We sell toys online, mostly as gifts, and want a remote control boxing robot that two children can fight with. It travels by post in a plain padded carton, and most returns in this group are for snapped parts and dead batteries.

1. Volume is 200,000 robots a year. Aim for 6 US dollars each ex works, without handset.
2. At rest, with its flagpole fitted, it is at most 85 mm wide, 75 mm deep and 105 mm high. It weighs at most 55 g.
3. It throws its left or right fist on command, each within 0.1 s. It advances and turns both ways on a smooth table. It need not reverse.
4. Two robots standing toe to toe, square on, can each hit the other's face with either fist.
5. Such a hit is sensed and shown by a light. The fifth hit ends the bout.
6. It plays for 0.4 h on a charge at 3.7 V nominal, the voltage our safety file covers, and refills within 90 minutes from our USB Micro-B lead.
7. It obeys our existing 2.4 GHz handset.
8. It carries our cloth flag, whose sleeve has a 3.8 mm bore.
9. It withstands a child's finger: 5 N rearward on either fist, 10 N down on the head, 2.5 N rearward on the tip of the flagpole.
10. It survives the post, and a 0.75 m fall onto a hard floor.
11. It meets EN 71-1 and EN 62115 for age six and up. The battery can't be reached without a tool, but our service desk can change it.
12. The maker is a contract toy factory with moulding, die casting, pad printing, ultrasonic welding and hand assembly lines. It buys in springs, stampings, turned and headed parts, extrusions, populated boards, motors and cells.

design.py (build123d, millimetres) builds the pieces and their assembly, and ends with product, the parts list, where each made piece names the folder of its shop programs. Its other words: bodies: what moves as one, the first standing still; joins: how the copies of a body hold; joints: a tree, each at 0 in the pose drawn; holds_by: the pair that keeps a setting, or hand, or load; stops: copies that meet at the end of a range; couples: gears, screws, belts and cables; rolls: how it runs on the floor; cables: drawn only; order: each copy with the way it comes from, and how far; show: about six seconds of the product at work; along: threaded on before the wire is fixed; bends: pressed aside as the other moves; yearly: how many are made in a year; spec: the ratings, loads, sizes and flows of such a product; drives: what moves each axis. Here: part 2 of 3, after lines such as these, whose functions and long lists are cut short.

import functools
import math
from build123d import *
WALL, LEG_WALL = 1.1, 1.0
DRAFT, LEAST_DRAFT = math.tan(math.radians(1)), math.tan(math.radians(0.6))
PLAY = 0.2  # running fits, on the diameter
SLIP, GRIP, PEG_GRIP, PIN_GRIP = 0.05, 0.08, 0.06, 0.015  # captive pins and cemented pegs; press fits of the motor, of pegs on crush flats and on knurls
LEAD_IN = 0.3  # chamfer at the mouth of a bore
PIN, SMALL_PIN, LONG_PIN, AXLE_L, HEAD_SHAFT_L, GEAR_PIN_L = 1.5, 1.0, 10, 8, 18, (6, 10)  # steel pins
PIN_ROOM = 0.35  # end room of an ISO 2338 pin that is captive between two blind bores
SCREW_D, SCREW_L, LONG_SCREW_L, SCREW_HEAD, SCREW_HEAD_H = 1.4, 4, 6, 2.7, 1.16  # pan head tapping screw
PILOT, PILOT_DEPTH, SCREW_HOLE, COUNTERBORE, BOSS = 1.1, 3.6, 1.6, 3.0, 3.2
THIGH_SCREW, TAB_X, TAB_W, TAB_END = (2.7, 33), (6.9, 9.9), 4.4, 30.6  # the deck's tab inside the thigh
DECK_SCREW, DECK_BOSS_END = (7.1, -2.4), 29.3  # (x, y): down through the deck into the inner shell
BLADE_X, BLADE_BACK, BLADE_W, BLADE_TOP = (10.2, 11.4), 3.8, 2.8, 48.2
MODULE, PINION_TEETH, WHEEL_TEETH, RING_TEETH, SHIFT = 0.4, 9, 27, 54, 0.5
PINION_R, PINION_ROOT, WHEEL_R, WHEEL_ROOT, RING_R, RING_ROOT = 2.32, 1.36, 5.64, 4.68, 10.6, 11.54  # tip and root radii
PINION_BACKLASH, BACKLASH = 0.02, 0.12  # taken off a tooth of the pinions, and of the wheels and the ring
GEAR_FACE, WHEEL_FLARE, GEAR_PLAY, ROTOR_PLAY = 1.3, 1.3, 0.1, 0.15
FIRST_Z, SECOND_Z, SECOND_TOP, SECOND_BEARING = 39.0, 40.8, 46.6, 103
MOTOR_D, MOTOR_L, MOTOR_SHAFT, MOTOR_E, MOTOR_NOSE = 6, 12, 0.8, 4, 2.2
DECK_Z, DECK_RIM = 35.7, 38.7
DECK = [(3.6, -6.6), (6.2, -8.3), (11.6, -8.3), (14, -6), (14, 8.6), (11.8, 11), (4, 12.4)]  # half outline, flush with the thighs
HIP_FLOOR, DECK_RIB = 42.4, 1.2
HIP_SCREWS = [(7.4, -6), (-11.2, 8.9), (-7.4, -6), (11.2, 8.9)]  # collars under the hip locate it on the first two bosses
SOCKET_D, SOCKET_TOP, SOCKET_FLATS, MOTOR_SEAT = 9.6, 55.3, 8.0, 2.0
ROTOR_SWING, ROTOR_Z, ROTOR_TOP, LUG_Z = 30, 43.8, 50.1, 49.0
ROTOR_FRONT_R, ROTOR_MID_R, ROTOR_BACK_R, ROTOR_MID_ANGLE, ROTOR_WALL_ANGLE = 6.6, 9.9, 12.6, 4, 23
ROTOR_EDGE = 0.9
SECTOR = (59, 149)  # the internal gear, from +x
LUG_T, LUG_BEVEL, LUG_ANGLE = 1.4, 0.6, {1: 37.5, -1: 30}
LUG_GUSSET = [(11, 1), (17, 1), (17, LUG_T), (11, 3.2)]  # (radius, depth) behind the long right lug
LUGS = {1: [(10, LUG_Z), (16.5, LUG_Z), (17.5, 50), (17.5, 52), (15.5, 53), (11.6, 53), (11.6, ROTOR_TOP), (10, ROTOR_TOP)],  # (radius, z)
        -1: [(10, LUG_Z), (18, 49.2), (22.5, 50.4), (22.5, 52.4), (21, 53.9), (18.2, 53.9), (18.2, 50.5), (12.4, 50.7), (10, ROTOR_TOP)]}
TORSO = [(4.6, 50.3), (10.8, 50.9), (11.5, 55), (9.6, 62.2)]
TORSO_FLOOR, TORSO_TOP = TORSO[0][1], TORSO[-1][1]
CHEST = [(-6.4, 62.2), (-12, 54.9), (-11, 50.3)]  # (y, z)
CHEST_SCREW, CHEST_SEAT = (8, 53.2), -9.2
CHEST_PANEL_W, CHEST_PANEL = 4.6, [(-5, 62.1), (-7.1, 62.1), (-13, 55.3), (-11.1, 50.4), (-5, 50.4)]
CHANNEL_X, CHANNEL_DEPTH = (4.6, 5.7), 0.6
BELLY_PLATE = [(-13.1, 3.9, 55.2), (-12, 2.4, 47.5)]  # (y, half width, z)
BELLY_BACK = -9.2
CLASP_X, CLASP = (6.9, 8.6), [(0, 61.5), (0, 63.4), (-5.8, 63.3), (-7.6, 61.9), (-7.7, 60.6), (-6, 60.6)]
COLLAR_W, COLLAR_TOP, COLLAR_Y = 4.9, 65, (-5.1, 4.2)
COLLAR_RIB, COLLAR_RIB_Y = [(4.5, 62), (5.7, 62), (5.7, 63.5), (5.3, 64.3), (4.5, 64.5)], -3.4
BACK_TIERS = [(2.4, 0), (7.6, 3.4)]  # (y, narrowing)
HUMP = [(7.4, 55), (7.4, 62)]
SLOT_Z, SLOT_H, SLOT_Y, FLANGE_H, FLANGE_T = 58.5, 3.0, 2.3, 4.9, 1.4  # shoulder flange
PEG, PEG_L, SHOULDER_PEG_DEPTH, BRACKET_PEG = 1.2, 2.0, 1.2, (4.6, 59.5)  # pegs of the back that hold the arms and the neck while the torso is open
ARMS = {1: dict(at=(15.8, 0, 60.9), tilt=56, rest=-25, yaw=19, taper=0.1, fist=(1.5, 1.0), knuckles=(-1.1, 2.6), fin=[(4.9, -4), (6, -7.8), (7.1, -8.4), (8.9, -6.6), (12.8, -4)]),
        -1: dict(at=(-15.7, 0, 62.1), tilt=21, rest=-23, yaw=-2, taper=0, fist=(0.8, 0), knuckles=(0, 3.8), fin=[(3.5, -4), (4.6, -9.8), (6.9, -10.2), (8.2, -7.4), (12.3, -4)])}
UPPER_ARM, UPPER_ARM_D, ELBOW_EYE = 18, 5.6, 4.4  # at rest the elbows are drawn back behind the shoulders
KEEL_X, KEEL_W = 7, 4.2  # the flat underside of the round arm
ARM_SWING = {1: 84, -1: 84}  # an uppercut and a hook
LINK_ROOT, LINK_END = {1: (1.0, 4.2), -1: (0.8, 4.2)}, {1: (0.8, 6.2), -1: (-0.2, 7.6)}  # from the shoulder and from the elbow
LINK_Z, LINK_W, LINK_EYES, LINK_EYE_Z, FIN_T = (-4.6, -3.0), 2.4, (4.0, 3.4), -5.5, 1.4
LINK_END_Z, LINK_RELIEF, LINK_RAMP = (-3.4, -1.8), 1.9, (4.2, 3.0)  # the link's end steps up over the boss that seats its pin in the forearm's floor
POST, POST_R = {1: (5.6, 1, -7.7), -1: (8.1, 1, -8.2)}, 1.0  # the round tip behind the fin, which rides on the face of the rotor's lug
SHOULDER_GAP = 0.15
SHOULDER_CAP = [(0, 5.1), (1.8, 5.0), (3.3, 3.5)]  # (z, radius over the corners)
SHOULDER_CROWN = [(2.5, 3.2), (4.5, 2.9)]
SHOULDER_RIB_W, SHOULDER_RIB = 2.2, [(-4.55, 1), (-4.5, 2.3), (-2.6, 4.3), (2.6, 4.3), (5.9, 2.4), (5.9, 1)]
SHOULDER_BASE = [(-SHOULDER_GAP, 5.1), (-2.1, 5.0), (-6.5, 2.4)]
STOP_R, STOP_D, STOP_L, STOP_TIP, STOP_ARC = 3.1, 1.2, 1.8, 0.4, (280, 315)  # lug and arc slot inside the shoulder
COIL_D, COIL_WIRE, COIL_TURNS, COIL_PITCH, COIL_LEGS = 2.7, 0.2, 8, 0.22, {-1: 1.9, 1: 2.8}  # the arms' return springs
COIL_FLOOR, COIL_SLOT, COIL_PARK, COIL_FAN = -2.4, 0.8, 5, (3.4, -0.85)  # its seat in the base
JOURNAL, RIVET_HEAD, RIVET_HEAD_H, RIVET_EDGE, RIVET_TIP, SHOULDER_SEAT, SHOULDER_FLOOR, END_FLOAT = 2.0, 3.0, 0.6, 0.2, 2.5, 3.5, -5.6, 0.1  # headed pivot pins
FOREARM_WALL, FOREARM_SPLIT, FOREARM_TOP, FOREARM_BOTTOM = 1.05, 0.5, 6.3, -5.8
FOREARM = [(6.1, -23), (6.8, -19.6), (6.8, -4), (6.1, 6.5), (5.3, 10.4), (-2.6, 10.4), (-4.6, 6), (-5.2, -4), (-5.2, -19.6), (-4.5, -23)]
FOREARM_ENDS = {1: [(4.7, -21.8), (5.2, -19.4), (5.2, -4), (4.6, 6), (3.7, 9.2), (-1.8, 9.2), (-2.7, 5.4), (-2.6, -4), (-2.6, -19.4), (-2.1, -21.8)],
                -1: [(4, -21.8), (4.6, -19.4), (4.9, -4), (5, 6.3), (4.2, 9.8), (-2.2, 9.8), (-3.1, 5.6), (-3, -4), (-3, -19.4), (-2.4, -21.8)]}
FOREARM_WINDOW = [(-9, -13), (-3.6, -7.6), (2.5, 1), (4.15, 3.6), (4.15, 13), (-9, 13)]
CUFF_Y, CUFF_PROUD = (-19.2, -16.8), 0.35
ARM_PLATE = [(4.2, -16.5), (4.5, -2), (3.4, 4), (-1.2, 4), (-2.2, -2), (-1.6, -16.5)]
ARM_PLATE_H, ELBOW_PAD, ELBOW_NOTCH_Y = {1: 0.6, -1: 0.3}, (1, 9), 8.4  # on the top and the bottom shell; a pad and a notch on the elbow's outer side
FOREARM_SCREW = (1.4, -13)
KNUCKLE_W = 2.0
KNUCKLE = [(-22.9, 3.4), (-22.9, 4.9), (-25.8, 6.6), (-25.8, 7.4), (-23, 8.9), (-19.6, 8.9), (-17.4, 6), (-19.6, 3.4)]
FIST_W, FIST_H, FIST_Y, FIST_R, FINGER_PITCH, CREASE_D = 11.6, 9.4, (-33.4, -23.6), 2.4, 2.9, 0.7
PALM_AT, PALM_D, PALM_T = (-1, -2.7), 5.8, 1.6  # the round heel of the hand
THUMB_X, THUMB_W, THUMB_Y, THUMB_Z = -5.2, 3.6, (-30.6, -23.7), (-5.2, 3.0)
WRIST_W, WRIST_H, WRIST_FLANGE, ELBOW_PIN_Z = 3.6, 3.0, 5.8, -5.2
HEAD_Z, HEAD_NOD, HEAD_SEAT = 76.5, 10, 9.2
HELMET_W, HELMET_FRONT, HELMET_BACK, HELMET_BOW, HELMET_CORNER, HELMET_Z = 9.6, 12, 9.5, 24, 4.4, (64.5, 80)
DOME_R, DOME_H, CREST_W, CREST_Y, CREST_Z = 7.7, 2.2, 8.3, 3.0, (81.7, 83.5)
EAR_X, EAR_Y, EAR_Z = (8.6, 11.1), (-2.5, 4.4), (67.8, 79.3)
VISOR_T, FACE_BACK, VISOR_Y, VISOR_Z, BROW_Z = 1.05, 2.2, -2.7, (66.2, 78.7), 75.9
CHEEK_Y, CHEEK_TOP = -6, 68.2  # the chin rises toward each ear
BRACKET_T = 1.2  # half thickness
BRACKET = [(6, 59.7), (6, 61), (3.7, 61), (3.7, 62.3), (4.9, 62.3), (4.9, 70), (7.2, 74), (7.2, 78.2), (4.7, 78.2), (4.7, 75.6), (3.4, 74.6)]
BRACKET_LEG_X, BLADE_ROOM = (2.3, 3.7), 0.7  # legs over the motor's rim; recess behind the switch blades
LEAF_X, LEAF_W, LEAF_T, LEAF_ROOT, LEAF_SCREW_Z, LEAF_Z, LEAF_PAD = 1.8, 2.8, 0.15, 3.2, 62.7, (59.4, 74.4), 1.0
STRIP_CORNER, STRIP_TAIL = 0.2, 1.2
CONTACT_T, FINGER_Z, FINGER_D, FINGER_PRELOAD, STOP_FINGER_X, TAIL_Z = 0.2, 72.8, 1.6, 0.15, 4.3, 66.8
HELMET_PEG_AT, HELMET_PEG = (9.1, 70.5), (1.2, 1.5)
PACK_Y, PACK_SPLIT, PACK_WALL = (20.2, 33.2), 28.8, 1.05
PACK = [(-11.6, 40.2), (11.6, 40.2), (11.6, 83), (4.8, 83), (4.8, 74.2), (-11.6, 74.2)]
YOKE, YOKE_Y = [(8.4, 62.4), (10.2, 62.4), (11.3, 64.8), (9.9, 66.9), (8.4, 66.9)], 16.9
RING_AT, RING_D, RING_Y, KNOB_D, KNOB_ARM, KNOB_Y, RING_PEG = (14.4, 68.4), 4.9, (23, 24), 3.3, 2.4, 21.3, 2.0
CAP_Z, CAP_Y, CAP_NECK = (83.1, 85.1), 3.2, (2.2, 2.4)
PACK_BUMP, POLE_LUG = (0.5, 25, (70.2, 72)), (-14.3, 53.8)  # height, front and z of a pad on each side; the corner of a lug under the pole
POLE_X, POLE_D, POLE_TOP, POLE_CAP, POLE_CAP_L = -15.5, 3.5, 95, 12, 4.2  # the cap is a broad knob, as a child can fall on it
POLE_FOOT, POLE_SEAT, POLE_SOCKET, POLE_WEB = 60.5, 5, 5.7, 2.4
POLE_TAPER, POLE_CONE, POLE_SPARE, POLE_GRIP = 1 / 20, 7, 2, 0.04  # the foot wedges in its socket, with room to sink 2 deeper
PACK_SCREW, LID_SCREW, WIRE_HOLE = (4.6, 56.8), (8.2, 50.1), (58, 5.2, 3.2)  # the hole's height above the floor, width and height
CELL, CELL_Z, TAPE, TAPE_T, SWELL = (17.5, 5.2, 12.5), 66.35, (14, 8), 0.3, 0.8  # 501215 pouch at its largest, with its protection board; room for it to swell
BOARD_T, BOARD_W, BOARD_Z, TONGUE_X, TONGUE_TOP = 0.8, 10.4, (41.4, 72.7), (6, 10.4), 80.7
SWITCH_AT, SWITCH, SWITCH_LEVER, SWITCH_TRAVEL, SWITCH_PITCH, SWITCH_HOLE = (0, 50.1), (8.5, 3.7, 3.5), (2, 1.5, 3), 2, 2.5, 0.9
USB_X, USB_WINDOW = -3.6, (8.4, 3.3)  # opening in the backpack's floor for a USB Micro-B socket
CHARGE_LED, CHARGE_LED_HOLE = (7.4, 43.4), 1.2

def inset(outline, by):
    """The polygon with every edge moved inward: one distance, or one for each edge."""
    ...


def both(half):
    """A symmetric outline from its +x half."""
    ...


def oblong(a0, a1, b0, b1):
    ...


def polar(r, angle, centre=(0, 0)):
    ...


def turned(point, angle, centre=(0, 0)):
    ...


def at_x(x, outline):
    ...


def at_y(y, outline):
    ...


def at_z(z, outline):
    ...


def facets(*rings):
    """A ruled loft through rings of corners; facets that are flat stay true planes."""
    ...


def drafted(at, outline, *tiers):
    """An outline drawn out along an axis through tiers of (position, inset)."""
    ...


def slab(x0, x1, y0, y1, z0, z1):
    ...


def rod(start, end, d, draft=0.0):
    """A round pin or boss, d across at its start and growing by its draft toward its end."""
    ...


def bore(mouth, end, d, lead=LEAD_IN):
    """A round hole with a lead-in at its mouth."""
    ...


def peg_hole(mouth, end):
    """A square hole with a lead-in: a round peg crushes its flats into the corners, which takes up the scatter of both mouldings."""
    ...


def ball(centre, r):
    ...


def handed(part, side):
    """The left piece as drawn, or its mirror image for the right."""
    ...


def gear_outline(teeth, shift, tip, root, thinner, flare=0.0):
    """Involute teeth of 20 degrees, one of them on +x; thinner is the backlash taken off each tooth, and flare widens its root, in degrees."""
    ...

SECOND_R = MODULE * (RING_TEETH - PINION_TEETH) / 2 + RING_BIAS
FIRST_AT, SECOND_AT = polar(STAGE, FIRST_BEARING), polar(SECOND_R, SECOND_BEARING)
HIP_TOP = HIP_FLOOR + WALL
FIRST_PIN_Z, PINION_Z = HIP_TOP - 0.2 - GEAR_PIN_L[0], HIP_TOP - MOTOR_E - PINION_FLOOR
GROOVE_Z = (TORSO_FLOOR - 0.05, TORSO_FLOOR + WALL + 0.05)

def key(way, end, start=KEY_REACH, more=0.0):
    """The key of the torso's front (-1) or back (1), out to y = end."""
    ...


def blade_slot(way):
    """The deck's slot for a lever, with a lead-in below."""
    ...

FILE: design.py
def make_deck():
    """Tray on the leg tops that carries the gear pins and the hip"""
    floor = DECK_Z + WALL
    with BuildPart() as deck:
        add(drafted(at_z, both(DECK), (DECK_Z, 0), (DECK_RIM, -0.15)))
        add(drafted(at_z, both(DECK), (floor, WALL), (DECK_RIM + 1, WALL - 0.2)), mode=Mode.SUBTRACT)
        for way in (-1, 1):  # ribs beside and behind the levers' slots carry the legs' tabs
            edge = BLADE_X[0] - 0.3
            add(slab(way * (edge - DECK_RIB), way * edge, DECK[1][1] + 0.5, DECK[5][1] - 0.2, floor, DECK_RIM))
            add(slab(0, way * (DECK[4][0] - 0.8), BLADE_BACK + 0.4, BLADE_BACK + 0.4 + DECK_RIB, floor, DECK_RIM))
        for x, y in HIP_SCREWS:  # each boss fills the corner between rib and rim
            add([rod((x, y, HIP_FLOOR), (x, y, floor), BOSS, DRAFT), slab(x, math.copysign(edge - DECK_RIB / 2, x), y, y + math.copysign(BOSS / 2 + 0.1, y), floor, DECK_RIM)])
        add(rod((*SECOND_AT, SECOND_Z - 0.1), (*SECOND_AT, floor), BOSS, DRAFT))
        add(rod((*FIRST_AT, FIRST_Z - 0.3), (*FIRST_AT, HIP_FLOOR), 2 * WHEEL_R + 0.4), mode=Mode.SUBTRACT)
        add(rod((*FIRST_AT, FIRST_Z - 0.1), (*FIRST_AT, floor), BOSS, DRAFT))
        for at, top, z in ((FIRST_AT, FIRST_Z, FIRST_PIN_Z), (SECOND_AT, SECOND_Z, floor)):
            add(bore((*at, top - 0.1), (*at, z), SMALL_PIN - PIN_GRIP), mode=Mode.SUBTRACT)
        with Locations(*((*at, HIP_FLOOR) for at in HIP_SCREWS)):
            Hole(PILOT / 2, PILOT_DEPTH)
        for way in (-1, 1):
            y, z = THIGH_SCREW
            x0, x1 = sorted(way * x for x in TAB_X)
            add(drafted(at_z, oblong(x0, x1, y - TAB_W / 2, y + TAB_W / 2), (TAB_END, LEAD_IN), (TAB_END + LEAD_IN, 0.05), (DECK_Z, 0)))
            add(blade_slot(way), mode=Mode.SUBTRACT)
            add(rod((x0 - 1, y, z), (x1 + 1, y, z), PILOT), mode=Mode.SUBTRACT)
            add(rod((way * 8, -5.8, DECK_Z), (way * 8, -5.8, DECK_Z - 1.6), 2.4, -DRAFT))  # locates the front of the thigh
            add(rod((way * DECK_SCREW[0], DECK_SCREW[1], DECK_Z), (way * DECK_SCREW[0], DECK_SCREW[1], floor), SCREW_HOLE), mode=Mode.SUBTRACT)
    return deck.part


def fan(r, start, end):
    """A slice of a disc between two bearings."""
    with BuildSketch() as piece:
        with BuildLine():
            Polyline(polar(r, start), (0, 0), polar(r, end))
            CenterArc((0, 0), r, start, end - start)
        make_face()
    return piece.sketch


def lug(side, outline, bevel=LUG_BEVEL):
    """A flat, radial paddle; its outer end is bevelled behind."""
    behind = [bevel * (k == 2) for k in range(len(outline))]
    return drafted(at_y, [(side * r, z - LUG_Z) for r, z in outline], (0, 0), (LUG_T, behind)).rotate(Axis.Z, side * LUG_ANGLE[side])


def make_rotor():
    with BuildSketch() as plan:
        Circle(ROTOR_FRONT_R)
        add(fan(ROTOR_MID_R, ROTOR_MID_ANGLE, 180 - ROTOR_MID_ANGLE))
        add(fan(ROTOR_BACK_R, ROTOR_WALL_ANGLE, 180 - ROTOR_WALL_ANGLE))
    with BuildSketch() as pocket:  # internal gear sector
        add(gear_outline(RING_TEETH, SHIFT, RING_ROOT, RING_R, -BACKLASH), rotation=SECOND_BEARING)
        add(fan(ROTOR_BACK_R, *SECTOR), mode=Mode.INTERSECT)
        add(fan(ROTOR_MID_R - 1.1, ROTOR_MID_ANGLE + 12, 168 - ROTOR_MID_ANGLE))
        add(fan(ROTOR_BACK_R - 1.4, ROTOR_WALL_ANGLE + 8, SECTOR[0]))
        Circle(SECOND_R - PINION_R - 0.15, mode=Mode.SUBTRACT)
    with BuildPart() as rotor:
        extrude(plan.sketch, LUG_Z - ROTOR_Z, dir=(0, 0, -1), taper=0.6)
        extrude(plan.sketch, ROTOR_TOP - LUG_Z, dir=(0, 0, 1))
        fillet(rotor.edges().group_by(Axis.Z)[-1].sort_by(Axis.Y)[0], ROTOR_EDGE)
        extrude(pocket.sketch, LUG_Z - ROTOR_Z, dir=(0, 0, -1), mode=Mode.SUBTRACT)
        add(bore((0, 0, ROTOR_Z - LUG_Z), (0, 0, ROTOR_TOP - LUG_Z), SOCKET_D + ROTOR_PLAY), mode=Mode.SUBTRACT)
        add([lug(side, outline) for side, outline in LUGS.items()])
        add(drafted(at_z, [turned((-r, y), -LUG_ANGLE[-1]) for r, y in LUG_GUSSET], (0, 0), (ROTOR_TOP - LUG_Z, DRAFT)))
    return rotor.part


# ---- Torso
def torso_side(side):
    """The plane of the side wall at the shoulder slot: z outward, y up the wall."""
    (x0, z0), (x1, z1) = TORSO[2:]
    x = x0 + (x1 - x0) * (SLOT_Z - z0) / (z1 - z0)
    return Plane(origin=(side * x, 0, SLOT_Z), x_dir=(0, side, 0), z_dir=(side * (z1 - z0), 0, x0 - x1))


def chest(less=0.0):
    """The front half, trimmed by the chest's two slopes."""
    with BuildPart() as half:
        add(drafted(at_y, both(TORSO), (less, less), (-14, less + 14 * LEAST_DRAFT)))
        (y0, z0), crease, (y1, z1) = CHEST
        outline = [(4, 70), (2 * y0 - crease[0], 2 * z0 - crease[1]), crease, (2 * y1 - crease[0], 2 * z1 - crease[1]), (4, 45)]
        add(drafted(at_x, outline, (-15, less), (15, less)), mode=Mode.INTERSECT)
    return half.part


def torso_back(less=0.0):
    (y0, _), (y1, narrow) = BACK_TIERS
    sides = [0.1, narrow, narrow * 0.7, 0.1, narrow * 0.7, narrow, 0.1, 0.1]
    with BuildPart() as half:
        add(drafted(at_y, both(TORSO), (-less, less), (y0, less + y0 * DRAFT), (y1 - less, [less * 0.6 + d if d > 1 else less + d for d in sides])))
        add(drafted(at_y, both(HUMP), (y0, less), (PACK_Y[0] - less, less + 0.2)))
    return half.part


def collar(way, less=0.0):
    y = COLLAR_Y[way > 0] - way * less
    w = COLLAR_W - less
    plan = both([(w, -way * less), (w - 0.1, y - way * (1 - less / 2)), (w - 1.1 + less / 2, y)])
    return drafted(at_z, plan, (TORSO_TOP - 0.4 - 2 * less, 0), (COLLAR_TOP + less, 0))


def torso_seats(way):
    """Seats at the rim for the motor socket, the shoulder flanges and the neck bracket"""
    socket = rod((0, 0, TORSO_FLOOR - 1), (0, 0, TORSO_FLOOR + 3), SOCKET_D) & slab(-6, 6, -SOCKET_FLATS / 2 - 0.03, SOCKET_FLATS / 2 + 0.03, 40, 60)
    lip = rod((0, 0, GROOVE_Z[1] - 0.05), (0, 0, TORSO_FLOOR + 3), SOCKET_D + 0.1)
    slots = [torso_side(s).location * slab(-SLOT_Y - 0.05, SLOT_Y + 0.05, -SLOT_H / 2 - 0.05, SLOT_H / 2 + 0.05, -2, 1) for s in (-1, 1)]
    return [socket - key(way, 8), lip - key(way, 8), *slots, slab(-6, 6, -BRACKET_T - 0.03, BRACKET_T + 0.03, TORSO_TOP, 70), collar(way, WALL)]


def make_torso_front():
    (y0, w0, z0), (y1, w1, z1) = BELLY_PLATE
    with BuildPart() as front:
        add(chest())
        for way in (-1, 1):
            add(slab(way * CHANNEL_X[0], way * CHANNEL_X[1], -15, -5.5, 45, 70) - chest().moved(Pos(0, CHANNEL_DEPTH, 0)), mode=Mode.SUBTRACT)
            add(drafted(at_x, CLASP, (way * CLASP_X[0], 0), (way * CLASP_X[1], 0)))
            add(drafted(at_y, [(way * x, z) for x, z in COLLAR_RIB], (-BRACKET_T, 0), (COLLAR_RIB_Y, 2 * DRAFT)))
        add(drafted(at_x, CHEST_PANEL, (-CHEST_PANEL_W, 0), (CHEST_PANEL_W, 0)))
        add(facets(at_z(z1, both([(w1, y1), (w1 + 0.4, BELLY_BACK)])), at_z(z0, both([(w0, y0), (w0 + 0.7, BELLY_BACK)]))))
        add(collar(-1))
        with BuildPart(mode=Mode.SUBTRACT):
            add(chest(WALL + 0.05).moved(Pos(0, CHANNEL_DEPTH, 0)))
            for way in (-1, 1):
                add(rod((way * CHEST_SCREW[0], CHEST_SEAT + WALL, CHEST_SCREW[1]), (way * CHEST_SCREW[0], -13, CHEST_SCREW[1]), COUNTERBORE + 2), mode=Mode.SUBTRACT)
            add(key(-1, 14), mode=Mode.SUBTRACT)
        add(torso_seats(-1), mode=Mode.SUBTRACT)
        for way in (-1, 1):
            x, z = way * CHEST_SCREW[0], CHEST_SCREW[1]
            add([rod((x, CHEST_SEAT, z), (x, -14, z), COUNTERBORE), rod((x, -14, z), (x, -7, z), SCREW_HOLE), rod((x, CHEST_SEAT + WALL, z), (x, 1, z), BOSS - 0.1, LEAST_DRAFT)], mode=Mode.SUBTRACT)
    return front.part


def shoulder_peg(side, y0, y1, d, draft=0.0):
    """A pin or boss along y, in the middle of a shoulder's neck and flange."""
    x, _, z = torso_side(side).from_local_coords((0, 0, -SHOULDER_PEG_DEPTH))
    return rod((x, y0, z), (x, y1, z), d, draft)


def wire_hole(y0, y1):
    """The way from the torso into the backpack, which passes a plug."""
    z, w, h = WIRE_HOLE
    with BuildPart() as hole:
        with BuildSketch(Plane.XZ.offset(-y1)):
            with Locations((0, z)):
                RectangleRounded(w, h, 1)
        extrude(amount=y1 - y0)
    return hole.part


def make_torso_back():
    with BuildPart() as back:
        add(torso_back())
        add(collar(1))
        with BuildPart(mode=Mode.SUBTRACT):
            add(torso_back(WALL))
            for way in (-1, 1):
                add(rod((way * CHEST_SCREW[0], -3, CHEST_SCREW[1]), (way * CHEST_SCREW[0], 9, CHEST_SCREW[1]), BOSS - 0.1, LEAST_DRAFT), mode=Mode.SUBTRACT)
                add(rod((way * PACK_SCREW[0], PACK_Y[0] - PILOT_DEPTH - 1, PACK_SCREW[1]), (way * PACK_SCREW[0], PACK_Y[0], PACK_SCREW[1]), BOSS, DRAFT), mode=Mode.SUBTRACT)
                add(shoulder_peg(way, SLOT_Y + 0.05, 9, PEG + 1.4, DRAFT), mode=Mode.SUBTRACT)
                x, z, w = way * BRACKET_PEG[0], BRACKET_PEG[1], PEG / 2 + 0.05  # a rib under the roof carries the bracket's peg
                add(facets(at_y(BRACKET_T, oblong(x - w, x + w, z - w, TORSO_TOP)), at_y(PACK_Y[0], oblong(x - w - 0.2, x + w + 0.2, z - 1.6, TORSO_TOP))), mode=Mode.SUBTRACT)
            add(key(1, 9), mode=Mode.SUBTRACT)
        add(torso_seats(1), mode=Mode.SUBTRACT)
        for way in (-1, 1):
            x, z, tip = way * CHEST_SCREW[0], CHEST_SCREW[1], CHEST_SEAT + WALL
            add(rod((x, 0, z), (x, tip, z), BOSS - 0.1, -LEAST_DRAFT))
            add(rod((x, tip, z), (x, tip + PILOT_DEPTH, z), PILOT), mode=Mode.SUBTRACT)
            add(rod((way * PACK_SCREW[0], PACK_Y[0], PACK_SCREW[1]), (way * PACK_SCREW[0], PACK_Y[0] - PILOT_DEPTH, PACK_SCREW[1]), PILOT), mode=Mode.SUBTRACT)
            add(shoulder_peg(way, SLOT_Y + 0.05, SLOT_Y - PEG_L, PEG))
            add(rod((way * BRACKET_PEG[0], BRACKET_T, BRACKET_PEG[1]), (way * BRACKET_PEG[0], BRACKET_T - PEG_L, BRACKET_PEG[1]), PEG))
        add(wire_hole(PACK_Y[0] - 2, PACK_Y[0]), mode=Mode.SUBTRACT)
    return back.part


# ---- Arms
def arm_frame(side):
    return Location(ARMS[side]["at"]) * Rot(0, side * ARMS[side]["tilt"], 0)


def arm_pivots(side):
    """Shoulder, elbow, link root and link end at rest, in the frame of an arm drawn as a left one."""
    elbow = polar(UPPER_ARM, -ARMS[side]["rest"])
    return (0, 0), elbow, LINK_ROOT[side], (elbow[0] + LINK_END[side][0], elbow[1] + LINK_END[side][1])


def link_rest(side):
    _, _, root, end = arm_pivots(side)
    return math.degrees(math.atan2(end[1] - root[1], end[0] - root[0]))


def four_bar(side, swing):
    """The turns of the link and of the elbow when the upper arm has swung so far."""
    _, elbow, root, end = arm_pivots(side)
    moved, long, short = turned(elbow, -swing), math.dist(root, end), math.hypot(*LINK_END[side])
    span = math.dist(root, moved)
    link = math.degrees(math.atan2(moved[1] - root[1], moved[0] - root[0]) + math.acos((long ** 2 + span ** 2 - short ** 2) / (2 * long * span)))
    end = polar(long, link, root)
    yaw = math.degrees(math.atan2(*LINK_END[side][::-1]) - math.atan2(end[1] - moved[1], end[0] - moved[0]))
    return round(link_rest(side) - link, 2), round(swing - yaw, 2)


def octagon(tiers):
    return facets(*(at_z(z, [polar(r, 22.5 + 45 * k) for k in range(8)]) for z, r in tiers))


def shoulder_wall(side):
    """The torso's side wall as seen from an arm drawn as a left one."""
    x, y, z = ARMS[side]["at"]
    return (Location((abs(x), y, z)) * Rot(0, ARMS[side]["tilt"], 0)).inverse() * torso_side(1).location


def throw(side, waist):
    """The swing of the upper arm when the rotor has turned so far: the tip of the link's post lies on the face of the lug."""
    (x, y, _), tilt, face = ARMS[side]["at"], math.radians(ARMS[side]["tilt"]), math.radians(LUG_ANGLE[side] - waist)
    low, high = 0, 100
    for _ in range(20):
        turn = (low + high) / 2
        a, b = (p + q for p, q in zip(LINK_ROOT[side], turned(POST[side][:2], link_rest(side) - four_bar(side, turn)[0])))
        ahead = (abs(x) + a * math.cos(tilt) + POST[side][2] * math.sin(tilt)) * math.sin(face) - (y + b) * math.cos(face)
        low, high = (turn, high) if ahead < POST_R else (low, turn)
    return round(low, 1)


COIL_Z = COIL_FLOOR + SLIP + COIL_WIRE / 2
COIL_TOP, COIL_R = COIL_Z + COIL_TURNS * COIL_PITCH, (COIL_D + COIL_WIRE) / 2


def coil_bearing(side):
    """Where both legs leave the coil, when the upper one lies against the stop lug of the resting arm."""
    return STOP_ARC[0] - ARMS[side]["rest"] + math.degrees(math.acos((COIL_R + STOP_D / 2) / STOP_R))


def coil_leg(side, way):
    """Root and tip of the return spring's upper (1) or lower (-1) leg."""
    root = polar(COIL_D / 2, coil_bearing(side))
    return root, polar(COIL_LEGS[way], coil_bearing(side) - way * 90, root)


def coil_seat(side):
    """The base holds the whole spring: its lower leg in a slot, and its upper leg, wound up, against the end of a shallow fan.
    The arm then goes straight down, and the chamfer of its stop lug takes that leg off its ledge"""
    bearing, (r, floor) = coil_bearing(side), COIL_FAN
    with BuildSketch() as sweep:
        add(fan(r, bearing - ARM_SWING[side] - 75, bearing))
        with Locations(Rot(0, 0, bearing + COIL_PARK) * Pos(COIL_R, 0)):
            Rectangle(r, 2 * r, align=(Align.MIN, Align.CENTER), mode=Mode.SUBTRACT)
    with BuildPart() as seat:
        with BuildSketch():
            Circle(COIL_R + 0.15)
            with Locations(Rot(0, 0, bearing) * Pos(COIL_R, 0)):
                Rectangle(COIL_SLOT, COIL_LEGS[-1] + 0.3, align=(Align.MAX, Align.MIN))
        extrude(amount=COIL_FLOOR)
        extrude(sweep.sketch, -floor, dir=(0, 0, -1))
    return seat.part


def stop_arc(start, end, width):
    with BuildSketch() as arc:
        SlotArc(Edge.make_three_point_arc(*(polar(STOP_R, a) for a in (start, (start + end) / 2, end))), width)
    return arc.sketch


def arm_spring(side):
    with BuildPart() as spring:
        with BuildSketch(Plane.XY.offset(COIL_Z - COIL_WIRE / 2 - 0.01)):
            Circle(COIL_R + 0.01)
            Circle(COIL_R - COIL_WIRE - 0.01, mode=Mode.SUBTRACT)
        extrude(amount=COIL_TOP - COIL_Z + COIL_WIRE + 0.02)
        for way, z in ((-1, COIL_Z), (1, COIL_TOP)):
            add(rod(*at_z(z, coil_leg(side, way)), COIL_WIRE))
    return handed(spring.part, side)


LINK_LUG_Z, LINK_PIN_Z = LINK_Z[1] + SHOULDER_GAP, LINK_EYE_Z - END_FLOAT
SHOULDER_JOURNAL, LINK_JOURNAL = SHOULDER_SEAT - SHOULDER_FLOOR, LINK_LUG_Z - LINK_PIN_Z  # the first pin is pressed in down to its seat's floor, the second up to its shoulder, which leaves the end float


def shoulder_base(side):
    """Lower half of the shoulder ball, with the link's lug and the flange that the torso traps."""
    rest, wall, root = ARMS[side]["rest"], shoulder_wall(side), LINK_ROOT[side]
    top, bottom = SHOULDER_BASE[0][0], SHOULDER_BASE[-1][0]
    spare, neck = math.degrees(PLAY / 2 / STOP_R), -WALL - 0.25
    with BuildPart() as base:
        add(octagon(SHOULDER_BASE))
        add(drafted(at_z, oblong(-4.6, 1, -SLOT_Y, SLOT_Y), (top, -0.1), (-8 if side > 0 else bottom, 0)))
        add(rod((*root, top), (*root, LINK_LUG_Z), PIN + 2.1))
        split(bisect_by=Plane(wall).offset(0.05))
        add(wall * slab(-SLOT_Y, SLOT_Y, -SLOT_H / 2, SLOT_H / 2, neck, 0.5))
        add(wall * slab(-SLOT_Y, SLOT_Y, -FLANGE_H / 2, FLANGE_H / 2, neck - FLANGE_T, neck))
        add(wall * peg_hole((SLOT_Y, 0, -SHOULDER_PEG_DEPTH), (SLOT_Y - PEG_L - 0.3, 0, -SHOULDER_PEG_DEPTH)), mode=Mode.SUBTRACT)
        with BuildSketch(Plane.XY.offset(LINK_LUG_Z)):  # room for the link
            with Locations(root):
                Circle(LINK_EYES[0] / 2 + 0.25)
                with Locations(Rot(0, 0, link_rest(side) - four_bar(side, ARM_SWING[side])[0])):
                    with Locations((0, -LINK_W / 2 - PLAY)):
                        Rectangle(12, 8, align=Align.MIN)
        extrude(amount=-7, mode=Mode.SUBTRACT)
        slot = stop_arc(STOP_ARC[0] - rest - ARM_SWING[side] + spare, STOP_ARC[1] - rest - spare, STOP_D + PLAY + 0.04)  # its ends are the arm's stops
        extrude(slot, STOP_L + PLAY, dir=(0, 0, -1), mode=Mode.SUBTRACT)
        add(coil_seat(side), mode=Mode.SUBTRACT)
        add(rod((0, 0, 0), (0, 0, SHOULDER_FLOOR), JOURNAL - PIN_GRIP), mode=Mode.SUBTRACT)
        add(rod((*root, 0), (*root, LINK_Z[0]), PIN - PIN_GRIP), mode=Mode.SUBTRACT)
    return handed(base.part, side)


def upper_arm(side):
    """Upper half of the shoulder ball and the round arm, cored from below."""
    r, neck = UPPER_ARM_D / 2, UPPER_ARM - 5.6
    with BuildPart() as stop:
        extrude(stop_arc(*STOP_ARC, STOP_D), STOP_L, dir=(0, 0, -1))
        chamfer(stop.edges().group_by(Axis.Z)[0], STOP_TIP)
    with BuildPart() as arm:
        add(rod((3, 0, 0), (neck, 0, 0), UPPER_ARM_D))
        add(drafted(at_z, oblong(KEEL_X, neck - 0.1, -KEEL_W / 2, KEEL_W / 2), (0, 0), (-r - 0.05, r * DRAFT)))
        add(rod((neck, 0, 0), (UPPER_ARM, 0, 0), ELBOW_EYE - 0.3))
        add(rod((UPPER_ARM, 0, -r + 0.2), (UPPER_ARM, 0, r - 0.2), ELBOW_EYE))
        add(rod((0, 0, 0), (0, 0, -4), 2 * SHOULDER_BASE[0][1] + 0.4), mode=Mode.SUBTRACT)
        add(octagon(SHOULDER_CAP))
        add(facets(*(at_z(z, [polar(size, 30 + 60 * k) for k in range(6)]) for z, size in SHOULDER_CROWN)))
        add(drafted(at_y, SHOULDER_RIB, (-SHOULDER_RIB_W / 2, 0), (SHOULDER_RIB_W / 2, 0)))
        add(drafted(at_z, oblong(6.4, neck - 1.1, -1.2, 1.2), (-r - 0.1, 0), (1.2, 0.15)), mode=Mode.SUBTRACT)
        add(drafted(at_z, oblong(neck + 0.2, UPPER_ARM - ELBOW_EYE / 2 - 0.2, -0.6, 0.6), (-r, 0), (0.7, 0.1)), mode=Mode.SUBTRACT)
        add(stop.part)
        with Locations((0, 0, SHOULDER_CROWN[1][0])):
            CounterBoreHole((JOURNAL + PLAY) / 2, RIVET_HEAD / 2 + 0.15, SHOULDER_CROWN[1][0] - SHOULDER_SEAT + END_FLOAT)
        add(bore((UPPER_ARM, 0, r - 0.2), (UPPER_ARM, 0, -r), PIN + PLAY), mode=Mode.SUBTRACT)
    return handed(arm.part, side)


def arm_link(side):
    """Rear bar of the four-bar; the rotor's lug pushes the post behind its fin."""
    length, (x, y, z), (low, high) = math.dist(*arm_pivots(side)[2:]), POST[side], LINK_END_Z
    step, (foot, crest) = length - LINK_RELIEF, (length - back for back in LINK_RAMP)
    with BuildPart() as link:
        with BuildSketch(Plane.XZ):
            Polygon((0, LINK_Z[0]), (step, LINK_Z[0]), (step, low), (length, low), (length, high), (crest, high), (foot, LINK_Z[1]), (0, LINK_Z[1]), align=None)
        extrude(amount=LINK_W / 2, both=True)
        add([rod((0, 0, LINK_Z[1]), (0, 0, LINK_EYE_Z), LINK_EYES[0]), rod((length, 0, low), (length, 0, high), LINK_EYES[1])])
        add(drafted(at_y, ARMS[side]["fin"], (-LINK_W / 2, 0), (FIN_T - LINK_W / 2, 0)))
        add([rod((x, y, z), (x, y, LINK_Z[1]), 2 * POST_R, LEAST_DRAFT), Solid.make_sphere(POST_R, Plane((x, y, z)), angle2=0)])
        add([bore((0, 0, LINK_EYE_Z), (0, 0, 0), JOURNAL + PLAY, 0.15), bore((length, 0, high), (length, 0, low), PIN + PLAY)], mode=Mode.SUBTRACT)
    return handed(link.part, side)


def tapered(side, outline):
    """A forearm's plan, with its outer side drawn in behind the elbow."""
    return [(x - ARMS[side]["taper"] * y * (x > 2 and y > 0), y) for x, y in outline]


def forearm_body(side, up, less=0.0):
    """The top (1) or bottom (-1) half of the forearm, less a wall."""
    end, plan = (FOREARM_TOP if up > 0 else FOREARM_BOTTOM) - up * less, tapered(side, FOREARM)
    return facets(at_z(FOREARM_SPLIT - up * max(less, 0), inset(plan, less * 1.1)), at_z(end - up * (2.4 - less / 2), inset(plan, less * 1.1 + 0.12)),
                  at_z(end, inset(tapered(side, FOREARM_ENDS[up]), less * 0.7)))


def forearm_window(side):
    """The opening for upper arm and link, which in the bottom shell runs on round the outer corner."""
    floor = FOREARM_BOTTOM + FOREARM_WALL
    return drafted(at_z, tapered(side, FOREARM_WINDOW), (floor, 0), (UPPER_ARM_D / 2 + 0.3, 0)) + slab(0, 9, ELBOW_NOTCH_Y, FOREARM_WINDOW[-1][1], floor, FOREARM_SPLIT)


def knuckle(side):
    """The outline of a rib on the cuff, which reaches forward over the fist."""
    return [(y, z + ARMS[side]["fist"][1] * (0 < k < 6)) for k, (y, z) in enumerate(KNUCKLE)]


def knuckle_ribs(side, outline):
    return [facets(*([(x + way * (KNUCKLE_W / 2 - (z - FOREARM_TOP) * DRAFT), y, z) for y, z in outline] for way in (-1, 1))) for x in ARMS[side]["knuckles"]]


def wrist_notch(side):
    x, z = ARMS[side]["fist"]
    return slab(x - WRIST_W / 2 - 0.03, x + WRIST_W / 2 + 0.03, FOREARM[0][1], FOREARM[0][1] + 2, z - WRIST_H / 2 - 0.03, z + WRIST_H / 2 + 0.03)

def forearm_shell(side, up):
    pins = [(0, 0), turned(LINK_END[side], ARMS[side]["yaw"])]
    reach = {1: (UPPER_ARM_D / 2 - 0.05, LINK_END_Z[1] + SHOULDER_GAP), -1: (-UPPER_ARM_D / 2 + 0.05, LINK_END_Z[0] - SHOULDER_GAP)}[up]
    end = FOREARM_TOP if up > 0 else FOREARM_BOTTOM
    with BuildPart() as shell:
        add(forearm_body(side, up))
        add(forearm_body(side, up, -CUFF_PROUD) & slab(-10, 10, *CUFF_Y, -10, 10))
        add(drafted(at_z, ARM_PLATE, (end - up * 0.1, 0), (end + up * ARM_PLATE_H[up], 0.5)))
        if up > 0:
            add(forearm_body(side, up, -CUFF_PROUD) & slab(3, 10, *ELBOW_PAD, FOREARM_SPLIT, end - 1.2))
            add(knuckle_ribs(side, knuckle(side)))
        add([forearm_body(side, up, FOREARM_WALL), forearm_window(side), wrist_notch(side)], mode=Mode.SUBTRACT)
        for at, z in zip(pins, reach):
            boss = rod((*at, z), (*at, end - up * 0.5), PIN + 1.8, LEAST_DRAFT)
            add(boss - (slab(-10, 10, -12, 12, end - up * 2.4, end) - forearm_body(side, up, 0.2)))
            add(bore((*at, z), (*at, ELBOW_PIN_Z + (LONG_PIN + PIN_ROOM) * (up > 0)), PIN + SLIP), mode=Mode.SUBTRACT)
        add(rod((*FOREARM_SCREW, FOREARM_SPLIT), (*FOREARM_SCREW, end - up * 0.5), BOSS if up > 0 else COUNTERBORE + 1.8, LEAST_DRAFT))
        if up > 0:
            add(rod((*FOREARM_SCREW, FOREARM_SPLIT), (*FOREARM_SCREW, FOREARM_SPLIT + PILOT_DEPTH), PILOT), mode=Mode.SUBTRACT)
        else:
            seat = (*FOREARM_SCREW, FOREARM_SPLIT - WALL)
            add([rod(seat, (*FOREARM_SCREW, end - 1), COUNTERBORE - 0.1, LEAST_DRAFT), rod(seat, (*FOREARM_SCREW, FOREARM_SPLIT), SCREW_HOLE)], mode=Mode.SUBTRACT)
    return handed(shell.part, side)


def pillow(w, y0, y1, below, above, corner, edges):
    """A rounded block, widest at z = 0."""
    halves = []
    for height, edge in zip((-below, above), edges):
        with BuildPart() as half:
            add(drafted(at_z, oblong(-w / 2, w / 2, y0, y1), (0, 0), (height, 2 * DRAFT * abs(height))))
            fillet(half.edges().filter_by(lambda e: e.bounding_box().size.Z > 1), corner)
            fillet(half.edges().group_by(Axis.Z)[0 if height < 0 else -1], edge)
        halves.append(half.part)
    return halves[0] + halves[1]


def fist(side):
    """Glove with three finger creases and a thumb, cored from the palm."""
    front_wall = FOREARM[0][1] + FOREARM_WALL * 1.1
    with BuildPart() as glove:
        add(pillow(FIST_W, *FIST_Y, FIST_H / 2 - 0.3, FIST_H / 2, FIST_R + 0.2, (1.5, FIST_R - 0.2)))
        with Locations((THUMB_X, 0, 0)):
            add(pillow(THUMB_W, *THUMB_Y, -THUMB_Z[0], THUMB_Z[1], 1.55, (1.2, 1.2)))
        for k in (-1, 0, 1):
            add(rod((k * FINGER_PITCH, FIST_Y[0], -6), (k * FINGER_PITCH, FIST_Y[0], 6), CREASE_D), mode=Mode.SUBTRACT)
        (x, z), back = PALM_AT, FIST_Y[1]
        add(rod((x, back - PALM_T, z), (x, back, z), PALM_D) & drafted(at_z, oblong(-6, 6, back - PALM_T, back - 0.05), (0, 0), (-6, 12 * DRAFT)))
        add(drafted(at_z, oblong(-3.2, 4.1, FIST_Y[0] + 1.6, FIST_Y[1] - PALM_T), (-6, 0), (FIST_H / 2 - 1.4, 0.2)), mode=Mode.SUBTRACT)
        add(drafted(at_z, oblong(THUMB_X - 0.4, THUMB_X + 0.9, THUMB_Y[0] + 1.8, THUMB_Y[1] - 1.8), (-6, 0), (THUMB_Z[1] - 1.8, 0.15)), mode=Mode.SUBTRACT)
        add(slab(-WRIST_W / 2, WRIST_W / 2, FIST_Y[1] - 0.5, front_wall + 0.2, -WRIST_H / 2, WRIST_H / 2))
        add(slab(-WRIST_FLANGE / 2, WRIST_FLANGE / 2, front_wall + 0.15, front_wall + 0.15 + WALL, -WRIST_H / 2, WRIST_H / 2))
        add(slab(-WRIST_FLANGE / 2, WRIST_FLANGE / 2, FIST_Y[1] - 0.5, FOREARM[0][1] - 0.05, -WRIST_H / 2, WRIST_H / 2))
    return handed(glove.part, side)


def make_left_shoulder_base():
    return shoulder_base(1)


def make_right_shoulder_base():
    return shoulder_base(-1)


def make_left_arm_spring():
    return arm_spring(1)


def make_right_arm_spring():
    return arm_spring(-1)


def make_left_upper_arm():
    return upper_arm(1)


def make_right_upper_arm():
    return upper_arm(-1)


def make_left_link():
    return arm_link(1)


def make_right_link():
    return arm_link(-1)


def make_left_forearm_top():
    return forearm_shell(1, 1)


def make_left_forearm_bottom():
    return forearm_shell(1, -1)


def make_right_forearm_top():
    return forearm_shell(-1, 1)


def make_right_forearm_bottom():
    return forearm_shell(-1, -1)


def make_left_fist():
    return fist(1)


def make_right_fist():
    return fist(-1)


def headed_pin(journal, tip=RIVET_TIP):
    """Head, journal and a thinner, knurled tip; without a tip, the journal's own end is knurled."""
    with BuildPart() as pin:
        Cylinder(RIVET_HEAD / 2, RIVET_HEAD_H, align=(Align.CENTER, Align.CENTER, Align.MIN))
        Cylinder(JOURNAL / 2, journal, align=(Align.CENTER, Align.CENTER, Align.MAX))
        if tip:
            Cylinder(PIN / 2, journal + tip, align=(Align.CENTER, Align.CENTER, Align.MAX))
        chamfer(pin.edges().group_by(Axis.Z)[-1], RIVET_EDGE)
        chamfer(pin.edges().group_by(Axis.Z)[0], LEAD_IN)
    return pin.part


def make_shoulder_pin():
    return headed_pin(SHOULDER_JOURNAL, 0)


def make_link_pin():
    return headed_pin(LINK_JOURNAL)


# ---- Head
def head_band(way, less, z0, z1, start=0.0):
    """The front (-1) or back (1) half of the helmet's plan, less a wall, between two heights and drafted away from the seam."""
    depth, w = (HELMET_FRONT if way < 0 else HELMET_BACK) - less, HELMET_W - less
    with BuildPart() as band:
        with BuildSketch(Plane.XY.offset(z0 - 1)) as plan:
            Polygon(*both([(w + 3 * DRAFT, -3), (w - 14 * DRAFT, 14)]), align=None)
            with Locations((0, depth - HELMET_BOW + less)):
                Circle(HELMET_BOW - less, mode=Mode.INTERSECT)
            fillet(plan.vertices().filter_by(lambda v: v.Y > 1 and abs(v.X) > 1), HELMET_CORNER - less)
            if way < 0:
                mirror(about=Plane.XZ, mode=Mode.REPLACE)
        extrude(amount=z1 - z0 + 2, dir=(0, 0, 1))
        add(drafted(at_y, oblong(-15, 15, z0, z1), (start, 0), (way * 14, 14 * LEAST_DRAFT)), mode=Mode.INTERSECT)
    return band.part


def dome(less=0.0):
    r = (DOME_R ** 2 + DOME_H ** 2) / (2 * DOME_H)
    return ball((0, 0, HELMET_Z[1] + DOME_H - r), r - less) & slab(-9, 9, -9, 9, HELMET_Z[1] - 0.3 - less * 1.05, 90)


def helmet_room(way, less=2 * VISOR_T):
    """The sides are thick, as they seat the shaft; the back is thinner."""
    band = head_band(way, less, HELMET_Z[0] - 1, HELMET_Z[1] - WALL, -2 * way).moved(Pos(0, (less - WALL) * (way > 0), 0))
    return [band, dome(WALL) & slab(-9, 9, -9, 9, HELMET_Z[1] - WALL - 0.2, 90) & head_band(way, less + 0.2, 70, 90, -way)]


def cheek(x0, x1, more=0.0):
    return drafted(at_x, [(VISOR_Y + 1, VISOR_Z[0] - 1), (VISOR_Y + 1, CHEEK_TOP), (VISOR_Y, CHEEK_TOP), (CHEEK_Y, VISOR_Z[0] - 0.1), (CHEEK_Y, VISOR_Z[0] - 1)], (x0, -more), (x1, -more))


def helmet(way):
    with BuildPart() as crest:
        with BuildSketch(Plane.XZ) as arch:
            with BuildLine():
                ThreePointArc((-CREST_W + 0.4, CREST_Z[0]), (0, CREST_Z[1]), (CREST_W - 0.4, CREST_Z[0]))
                Polyline((CREST_W - 0.4, CREST_Z[0]), (CREST_W, HELMET_Z[1] - 0.5), (-CREST_W, HELMET_Z[1] - 0.5), (-CREST_W + 0.4, CREST_Z[0]))
            make_face()
            fillet(arch.vertices().group_by(Axis.Y)[-1], 1.5)
        extrude(amount=CREST_Y, both=True)
        fillet(crest.edges().filter_by(lambda e: abs(e.center().Y) > CREST_Y - 0.01 and e.center().Z > HELMET_Z[1] - 0.4), 0.6)
    with BuildPart() as ear:
        with Locations((sum(EAR_X) / 2, sum(EAR_Y) / 2, sum(EAR_Z) / 2)):
            Box(*(b - a for a, b in (EAR_X, EAR_Y, EAR_Z)))
        fillet(ear.edges().filter_by(Axis.X), 1.6)
        fillet(ear.faces().sort_by(Axis.X)[-1].edges(), 1.0)
    with BuildPart() as shell:
        add(head_band(way, 0, *HELMET_Z, -way))
        fillet(shell.edges().filter_by(lambda e: way * e.center().Y > 0 and e.bounding_box().size.Z < 1), 0.5)
        add([dome(), crest.part, ear.part, ear.part.mirror(Plane.YZ)])
        split(bisect_by=Plane.XZ, keep=Keep.TOP if way < 0 else Keep.BOTTOM)
        add(helmet_room(way), mode=Mode.SUBTRACT)
        if way < 0:
            opening = drafted(at_y, oblong(-12, 12, *VISOR_Z), (VISOR_Y, 0), (-14, -0.12))
            add(opening - head_band(way, VISOR_T, BROW_Z, 82) - [cheek(s * (HELMET_W - VISOR_T), s * 13) for s in (-1, 1)], mode=Mode.SUBTRACT)
        add(rod((-HEAD_SEAT, 0, HEAD_Z), (HEAD_SEAT, 0, HEAD_Z), PIN + PLAY), mode=Mode.SUBTRACT)
        (x, z), (d, length) = HELMET_PEG_AT, HELMET_PEG
        if way > 0:
            add([rod((s * x, 0, z), (s * x, -length, z), d) for s in (-1, 1)])
        else:
            add([rod((s * x, 0, z), (s * x, -length - 0.2, z), d + SLIP) for s in (-1, 1)], mode=Mode.SUBTRACT)
    return shell.part


def make_helmet_front():
    return helmet(-1)


def make_helmet_back():
    return helmet(1)


def make_visor():
    with BuildPart() as visor:
        add(head_band(-1, 0, VISOR_Z[0] + 0.02, VISOR_Z[1] - 0.02, VISOR_Y))
        add([head_band(-1, VISOR_T - 0.02, 60, 85), cheek(-13, 13, 0.02)], mode=Mode.SUBTRACT)
    return visor.part


LEAF_Y, MOTOR_TOP = -BRACKET_T - LEAF_PAD, HIP_TOP + MOTOR_L


def make_face_panel():
    """Dark face behind the visor; one finger presses the switch leaf and the other is the nod's stop"""
    stop_y = turned((-BRACKET_T, FINGER_Z - FINGER_D / 2), -HEAD_NOD, (0, HEAD_Z))[0]
    with BuildPart() as face:
        add(head_band(-1, VISOR_T + 0.06, VISOR_Z[0] + 0.02, BROW_Z - 0.02, VISOR_Y))
        add(head_band(-1, FACE_BACK, 60, 85), mode=Mode.SUBTRACT)
        for x, y in ((-LEAF_X, LEAF_Y - LEAF_T + FINGER_PRELOAD), (STOP_FINGER_X, stop_y)):
            add(rod((x, y, FINGER_Z), (x, 1.75 * VISOR_T - HELMET_FRONT + x * x / 40, FINGER_Z), FINGER_D, DRAFT))
    return face.part


def make_neck_bracket():
    with BuildPart() as bracket:
        add(drafted(at_y, both(BRACKET), (-BRACKET_T, 0), (BRACKET_T, 0)))
        blades, root = LEAF_X + LEAF_W / 2 + 0.15, LEAF_SCREW_Z + LEAF_ROOT / 2
        add(slab(-blades, blades, BRACKET_T, BRACKET_T + BLADE_ROOM, root + 0.1, BRACKET[-1][1]))
        add(slab(-blades, blades, -BRACKET_T, BLADE_ROOM - BRACKET_T, root + 0.1, BRACKET[-1][1] + 0.4), mode=Mode.SUBTRACT)
        lip, foot = LEAF_X - STRIP_TAIL / 2 - SLIP, root - LEAF_ROOT - SLIP
        add(slab(-lip, lip, LEAF_Y - 0.3, 0, foot - 1, foot))  # keeps the strips from turning with their screws
        for way in (-1, 1):
            add(slab(way * BRACKET_LEG_X[0], way * BRACKET_LEG_X[1], -BRACKET_T, BRACKET_T, MOTOR_TOP + 0.15, BRACKET[0][1]))
            add(rod((way * BRACKET[-2][0], 0, HEAD_Z), (way * BRACKET[-4][0], 0, HEAD_Z), PIN + 2))
            add(rod((way * LEAF_X, BRACKET_T, LEAF_SCREW_Z), (way * LEAF_X, 2.8, LEAF_SCREW_Z), BOSS))
        add(slab(-LEAF_X - LEAF_ROOT / 2, -LEAF_X + LEAF_ROOT / 2, LEAF_Y, 0, LEAF_SCREW_Z - LEAF_ROOT / 2, LEAF_SCREW_Z + LEAF_ROOT / 2))
        add(rod((0, HELMET_BACK - WALL - 0.05, TAIL_Z), (0, BRACKET_T, TAIL_Z), 1.8, DRAFT))  # the helmet rests against this tail
        for way in (-1, 1):
            x, z = way * BRACKET_PEG[0], BRACKET_PEG[1]
            add(rod((x, -BRACKET_T, z), (x, BRACKET_T, z), PEG + 1.9) & slab(-9, 9, -9, 9, 50, BRACKET[1][1]))
            add(peg_hole((x, BRACKET_T, z), (x, -BRACKET_T, z)), mode=Mode.SUBTRACT)
            add(bore((way * BRACKET[-4][0], 0, HEAD_Z), (0, 0, HEAD_Z), PIN + SLIP), mode=Mode.SUBTRACT)
            add(rod((way * LEAF_X, -4, LEAF_SCREW_Z), (way * LEAF_X, 4, LEAF_SCREW_Z), PILOT), mode=Mode.SUBTRACT)
    return bracket.part


def strip_outline(reach=0.0):
    """A switch strip about its screw: solder tail, root and blade; reach turns its tip sideways."""
    root, w, tail, top = LEAF_ROOT / 2, LEAF_W / 2, LEAF_Z[0] - LEAF_SCREW_Z, LEAF_Z[1] - LEAF_SCREW_Z
    tip = [(-w - reach, top), (-w - reach, top - 1.2), (-w, top - 1.2)] if reach else [(-w, top)]
    half = [(STRIP_TAIL / 2, tail), (STRIP_TAIL / 2, -root), (root, -root), (root, root), (w, root + 0.5)]
    return [*half, (w, top), *tip, *both(half)[len(half):]]


def switch_strip(thickness, reach=0.0):
    with BuildPart() as strip:
        with BuildSketch() as blank:
            Polygon(*strip_outline(reach), align=None)
            fillet(blank.vertices(), STRIP_CORNER)
            Circle(SCREW_HOLE / 2, mode=Mode.SUBTRACT)
        extrude(amount=thickness)
    return strip.part


def make_switch_leaf():
    return switch_strip(LEAF_T)


def make_switch_contact():
    return switch_strip(CONTACT_T, 2 * LEAF_X)


# ---- Backpack
PACK_FLOOR = PACK_Y[0] + PACK_WALL
BOARD_Y = PACK_FLOOR + TAPE_T + CELL[1] + SWELL
BOARD_FACE = BOARD_Y + BOARD_T
LID_SEAT = BOARD_FACE + 1.0
TOWER_X = (PACK[2][0] + PACK[3][0]) / 2


def pack_half(way, less=0.0):
    """The case (-1) or the lid (1), less a wall."""
    end, bevel = PACK_Y[way > 0] - way * less, (1.2 if way < 0 else 0.7) - less * 0.45
    return drafted(at_y, PACK, (PACK_SPLIT - way * less, less), (end - way * bevel, less + 0.1), (end, less + 0.1 + bevel))


def pack_seats():
    """Openings on the seam for the light cap and the charge socket"""
    (w, deep), (wide, high) = CAP_NECK, USB_WINDOW
    return [slab(TOWER_X - w - 0.05, TOWER_X + w + 0.05, PACK_SPLIT - deep - 0.05, PACK_SPLIT + deep + 0.05, PACK[2][1] - PACK_WALL - 0.3, 90),
            slab(USB_X - wide / 2, USB_X + wide / 2, BOARD_FACE - 0.3, BOARD_FACE - 0.3 + high, 30, BOARD_Z[0])]


def pole_bore(top):
    return rod((POLE_X, PACK_SPLIT, POLE_FOOT - POLE_SPARE), (POLE_X, PACK_SPLIT, top), POLE_D - POLE_TAPER * (POLE_CONE + POLE_SPARE) - POLE_GRIP, POLE_TAPER / 2)


def make_backpack_case():
    (x, z), (bump, front, heights) = RING_AT, PACK_BUMP
    with BuildPart() as case:
        add(pack_half(-1))
        for way in (-1, 1):
            add(drafted(at_y, [(way * a, b) for a, b in YOKE], (YOKE_Y, 0.1), (PACK_Y[0] + 2, 0)))
            add(rod((way * x, KNOB_Y, z), (way * x, RING_Y[0], z), KNOB_D))
            add(slab(way * 10, way * x, KNOB_Y + 0.2, RING_Y[0], z - KNOB_ARM / 2, z + KNOB_ARM / 2))
            add(drafted(at_y, oblong(*sorted((way * 10, way * (PACK[1][0] + 0.15))), z - KNOB_ARM / 2, z + KNOB_ARM / 2), (RING_Y[0], 0), (PACK_SPLIT, -0.06)))
            add(rod((way * x, RING_Y[0], z), (way * x, RING_Y[1], z), RING_PEG))
            add(drafted(at_y, oblong(*sorted((way * 10, way * (PACK[1][0] + bump))), *heights), (front, 0.3), (PACK_SPLIT, 0)))
        with BuildPart(mode=Mode.SUBTRACT):
            add(pack_half(-1, PACK_WALL))
            shelf = CELL_Z - CELL[2] / 2 - 0.1  # keeps the cell off the screw heads
            for way in (-1, 1):
                post = (way * LID_SCREW[0], LID_SCREW[1])
                add(drafted(at_y, oblong(*sorted((post[0], way * 12)), post[1] - 0.5, post[1] + 0.5), (BOARD_Y - 0.4, 0), (PACK_Y[0], -0.08)), mode=Mode.SUBTRACT)
                add(rod((post[0], BOARD_Y, post[1]), (post[0], PACK_Y[0], post[1]), BOSS, DRAFT), mode=Mode.SUBTRACT)
                add(drafted(at_y, oblong(*sorted(way * (PACK_SCREW[0] + a) for a in (-1.4, 2.4)), shelf - 1, shelf), (PACK_Y[0], -0.05), (PACK_FLOOR + 2.5, 0)), mode=Mode.SUBTRACT)
        for way in (-1, 1):
            add(rod((way * LID_SCREW[0], BOARD_Y, LID_SCREW[1]), (way * LID_SCREW[0], LID_SEAT - LONG_SCREW_L - 0.55, LID_SCREW[1]), PILOT), mode=Mode.SUBTRACT)
            add(rod((way * PACK_SCREW[0], PACK_Y[0], PACK_SCREW[1]), (way * PACK_SCREW[0], PACK_FLOOR, PACK_SCREW[1]), SCREW_HOLE), mode=Mode.SUBTRACT)
        add([wire_hole(PACK_Y[0], PACK_FLOOR), *pack_seats()], mode=Mode.SUBTRACT)
    return case.part


def make_backpack_lid():
    with BuildPart() as lid:
        add(pack_half(1))
        low, high = POLE_FOOT - POLE_SPARE - WALL, POLE_FOOT + POLE_SEAT
        add(rod((POLE_X, PACK_SPLIT, low), (POLE_X, PACK_SPLIT, high), POLE_SOCKET))
        add(slab(POLE_X, -11, PACK_SPLIT, PACK_SPLIT + POLE_WEB, low, high))
        add(slab(POLE_LUG[0], -11, PACK_SPLIT, PACK_SPLIT + POLE_WEB / 2, POLE_LUG[1], low))
        with BuildPart(mode=Mode.SUBTRACT):
            add(pack_half(1, PACK_WALL))
            for way in (-1, 1):
                add(rod((way * LID_SCREW[0], BOARD_FACE, LID_SCREW[1]), (way * LID_SCREW[0], PACK_Y[1], LID_SCREW[1]), COUNTERBORE + 1.9, DRAFT), mode=Mode.SUBTRACT)
        for way in (-1, 1):
            x, z = way * LID_SCREW[0], LID_SCREW[1]
            add(rod((x, BOARD_FACE, z), (x, PACK_SPLIT, z), BOSS, DRAFT))  # clamps the board on the case's post
            add([rod((x, LID_SEAT, z), (x, PACK_Y[1], z), COUNTERBORE - 0.1, LEAST_DRAFT), rod((x, BOARD_Y, z), (x, PACK_Y[1], z), SCREW_HOLE)], mode=Mode.SUBTRACT)
        with BuildSketch(Plane.XZ.offset(-PACK_Y[1])):
            with Locations(SWITCH_AT):
                Rectangle(SWITCH_LEVER[0] + SWITCH_TRAVEL + 1, SWITCH_LEVER[1] + 1)
            with Locations(CHARGE_LED):
                Circle(CHARGE_LED_HOLE / 2)
        extrude(amount=PACK_WALL + 0.05, mode=Mode.SUBTRACT)
        add([pole_bore(POLE_FOOT + POLE_SEAT), *pack_seats()], mode=Mode.SUBTRACT)
    return lid.part


def cap_hollow(bottom):
    """The status light shines up this hollow onto the cap's thin roof"""
    w, deep = (size - PACK_WALL for size in CAP_NECK)
    return drafted(at_z, oblong(-w, w, -deep, deep), (CAP_Z[1] - PACK_WALL, 0.05), (bottom, 0.05 - (CAP_Z[1] - PACK_WALL - bottom) * DRAFT))


def make_light_cap():
    """Tinted window over the status light."""
    w, under, (neck, deep) = TOWER_X - PACK[3][0], PACK[3][1] - PACK_WALL - 0.1, CAP_NECK
    with BuildPart() as cap:
        add(drafted(at_z, oblong(-w, w, -CAP_Y, CAP_Y), (CAP_Z[0] - 0.05, 0), (CAP_Z[1] - 0.9, 0), (CAP_Z[1], 0.8)))
        add(slab(-neck, neck, -deep, deep, under, CAP_Z[0]))
        add(slab(-neck, neck, 0.3 - CAP_Y, CAP_Y - 0.3, under - 1, under))
        add(cap_hollow(under - 1), mode=Mode.SUBTRACT)
    return cap.part


def make_ring():
    with BuildPart() as ring:
        Cylinder(RING_D / 2, RING_Y[1] - RING_Y[0], align=(Align.CENTER, Align.CENTER, Align.MIN))
        fillet(ring.edges().filter_by(GeomType.CIRCLE), 0.3)
        Hole((RING_PEG + SLIP) / 2)
    return ring.part


def make_pole():
    top = POLE_TOP - POLE_FOOT
    with BuildPart() as pole:
        with BuildSketch(Plane.XZ) as half:
            Polygon((0, 0), ((POLE_D - POLE_TAPER * POLE_CONE) / 2, 0), (POLE_D / 2, POLE_CONE), (POLE_D / 2, top - POLE_CAP_L - 0.3),
                    (POLE_CAP / 2, top - POLE_CAP_L), (POLE_CAP / 2, top), (0, top), align=None)
            fillet(half.vertices().group_by(Axis.X)[-1], 2)
        revolve(axis=Axis.Z)
    return pole.part
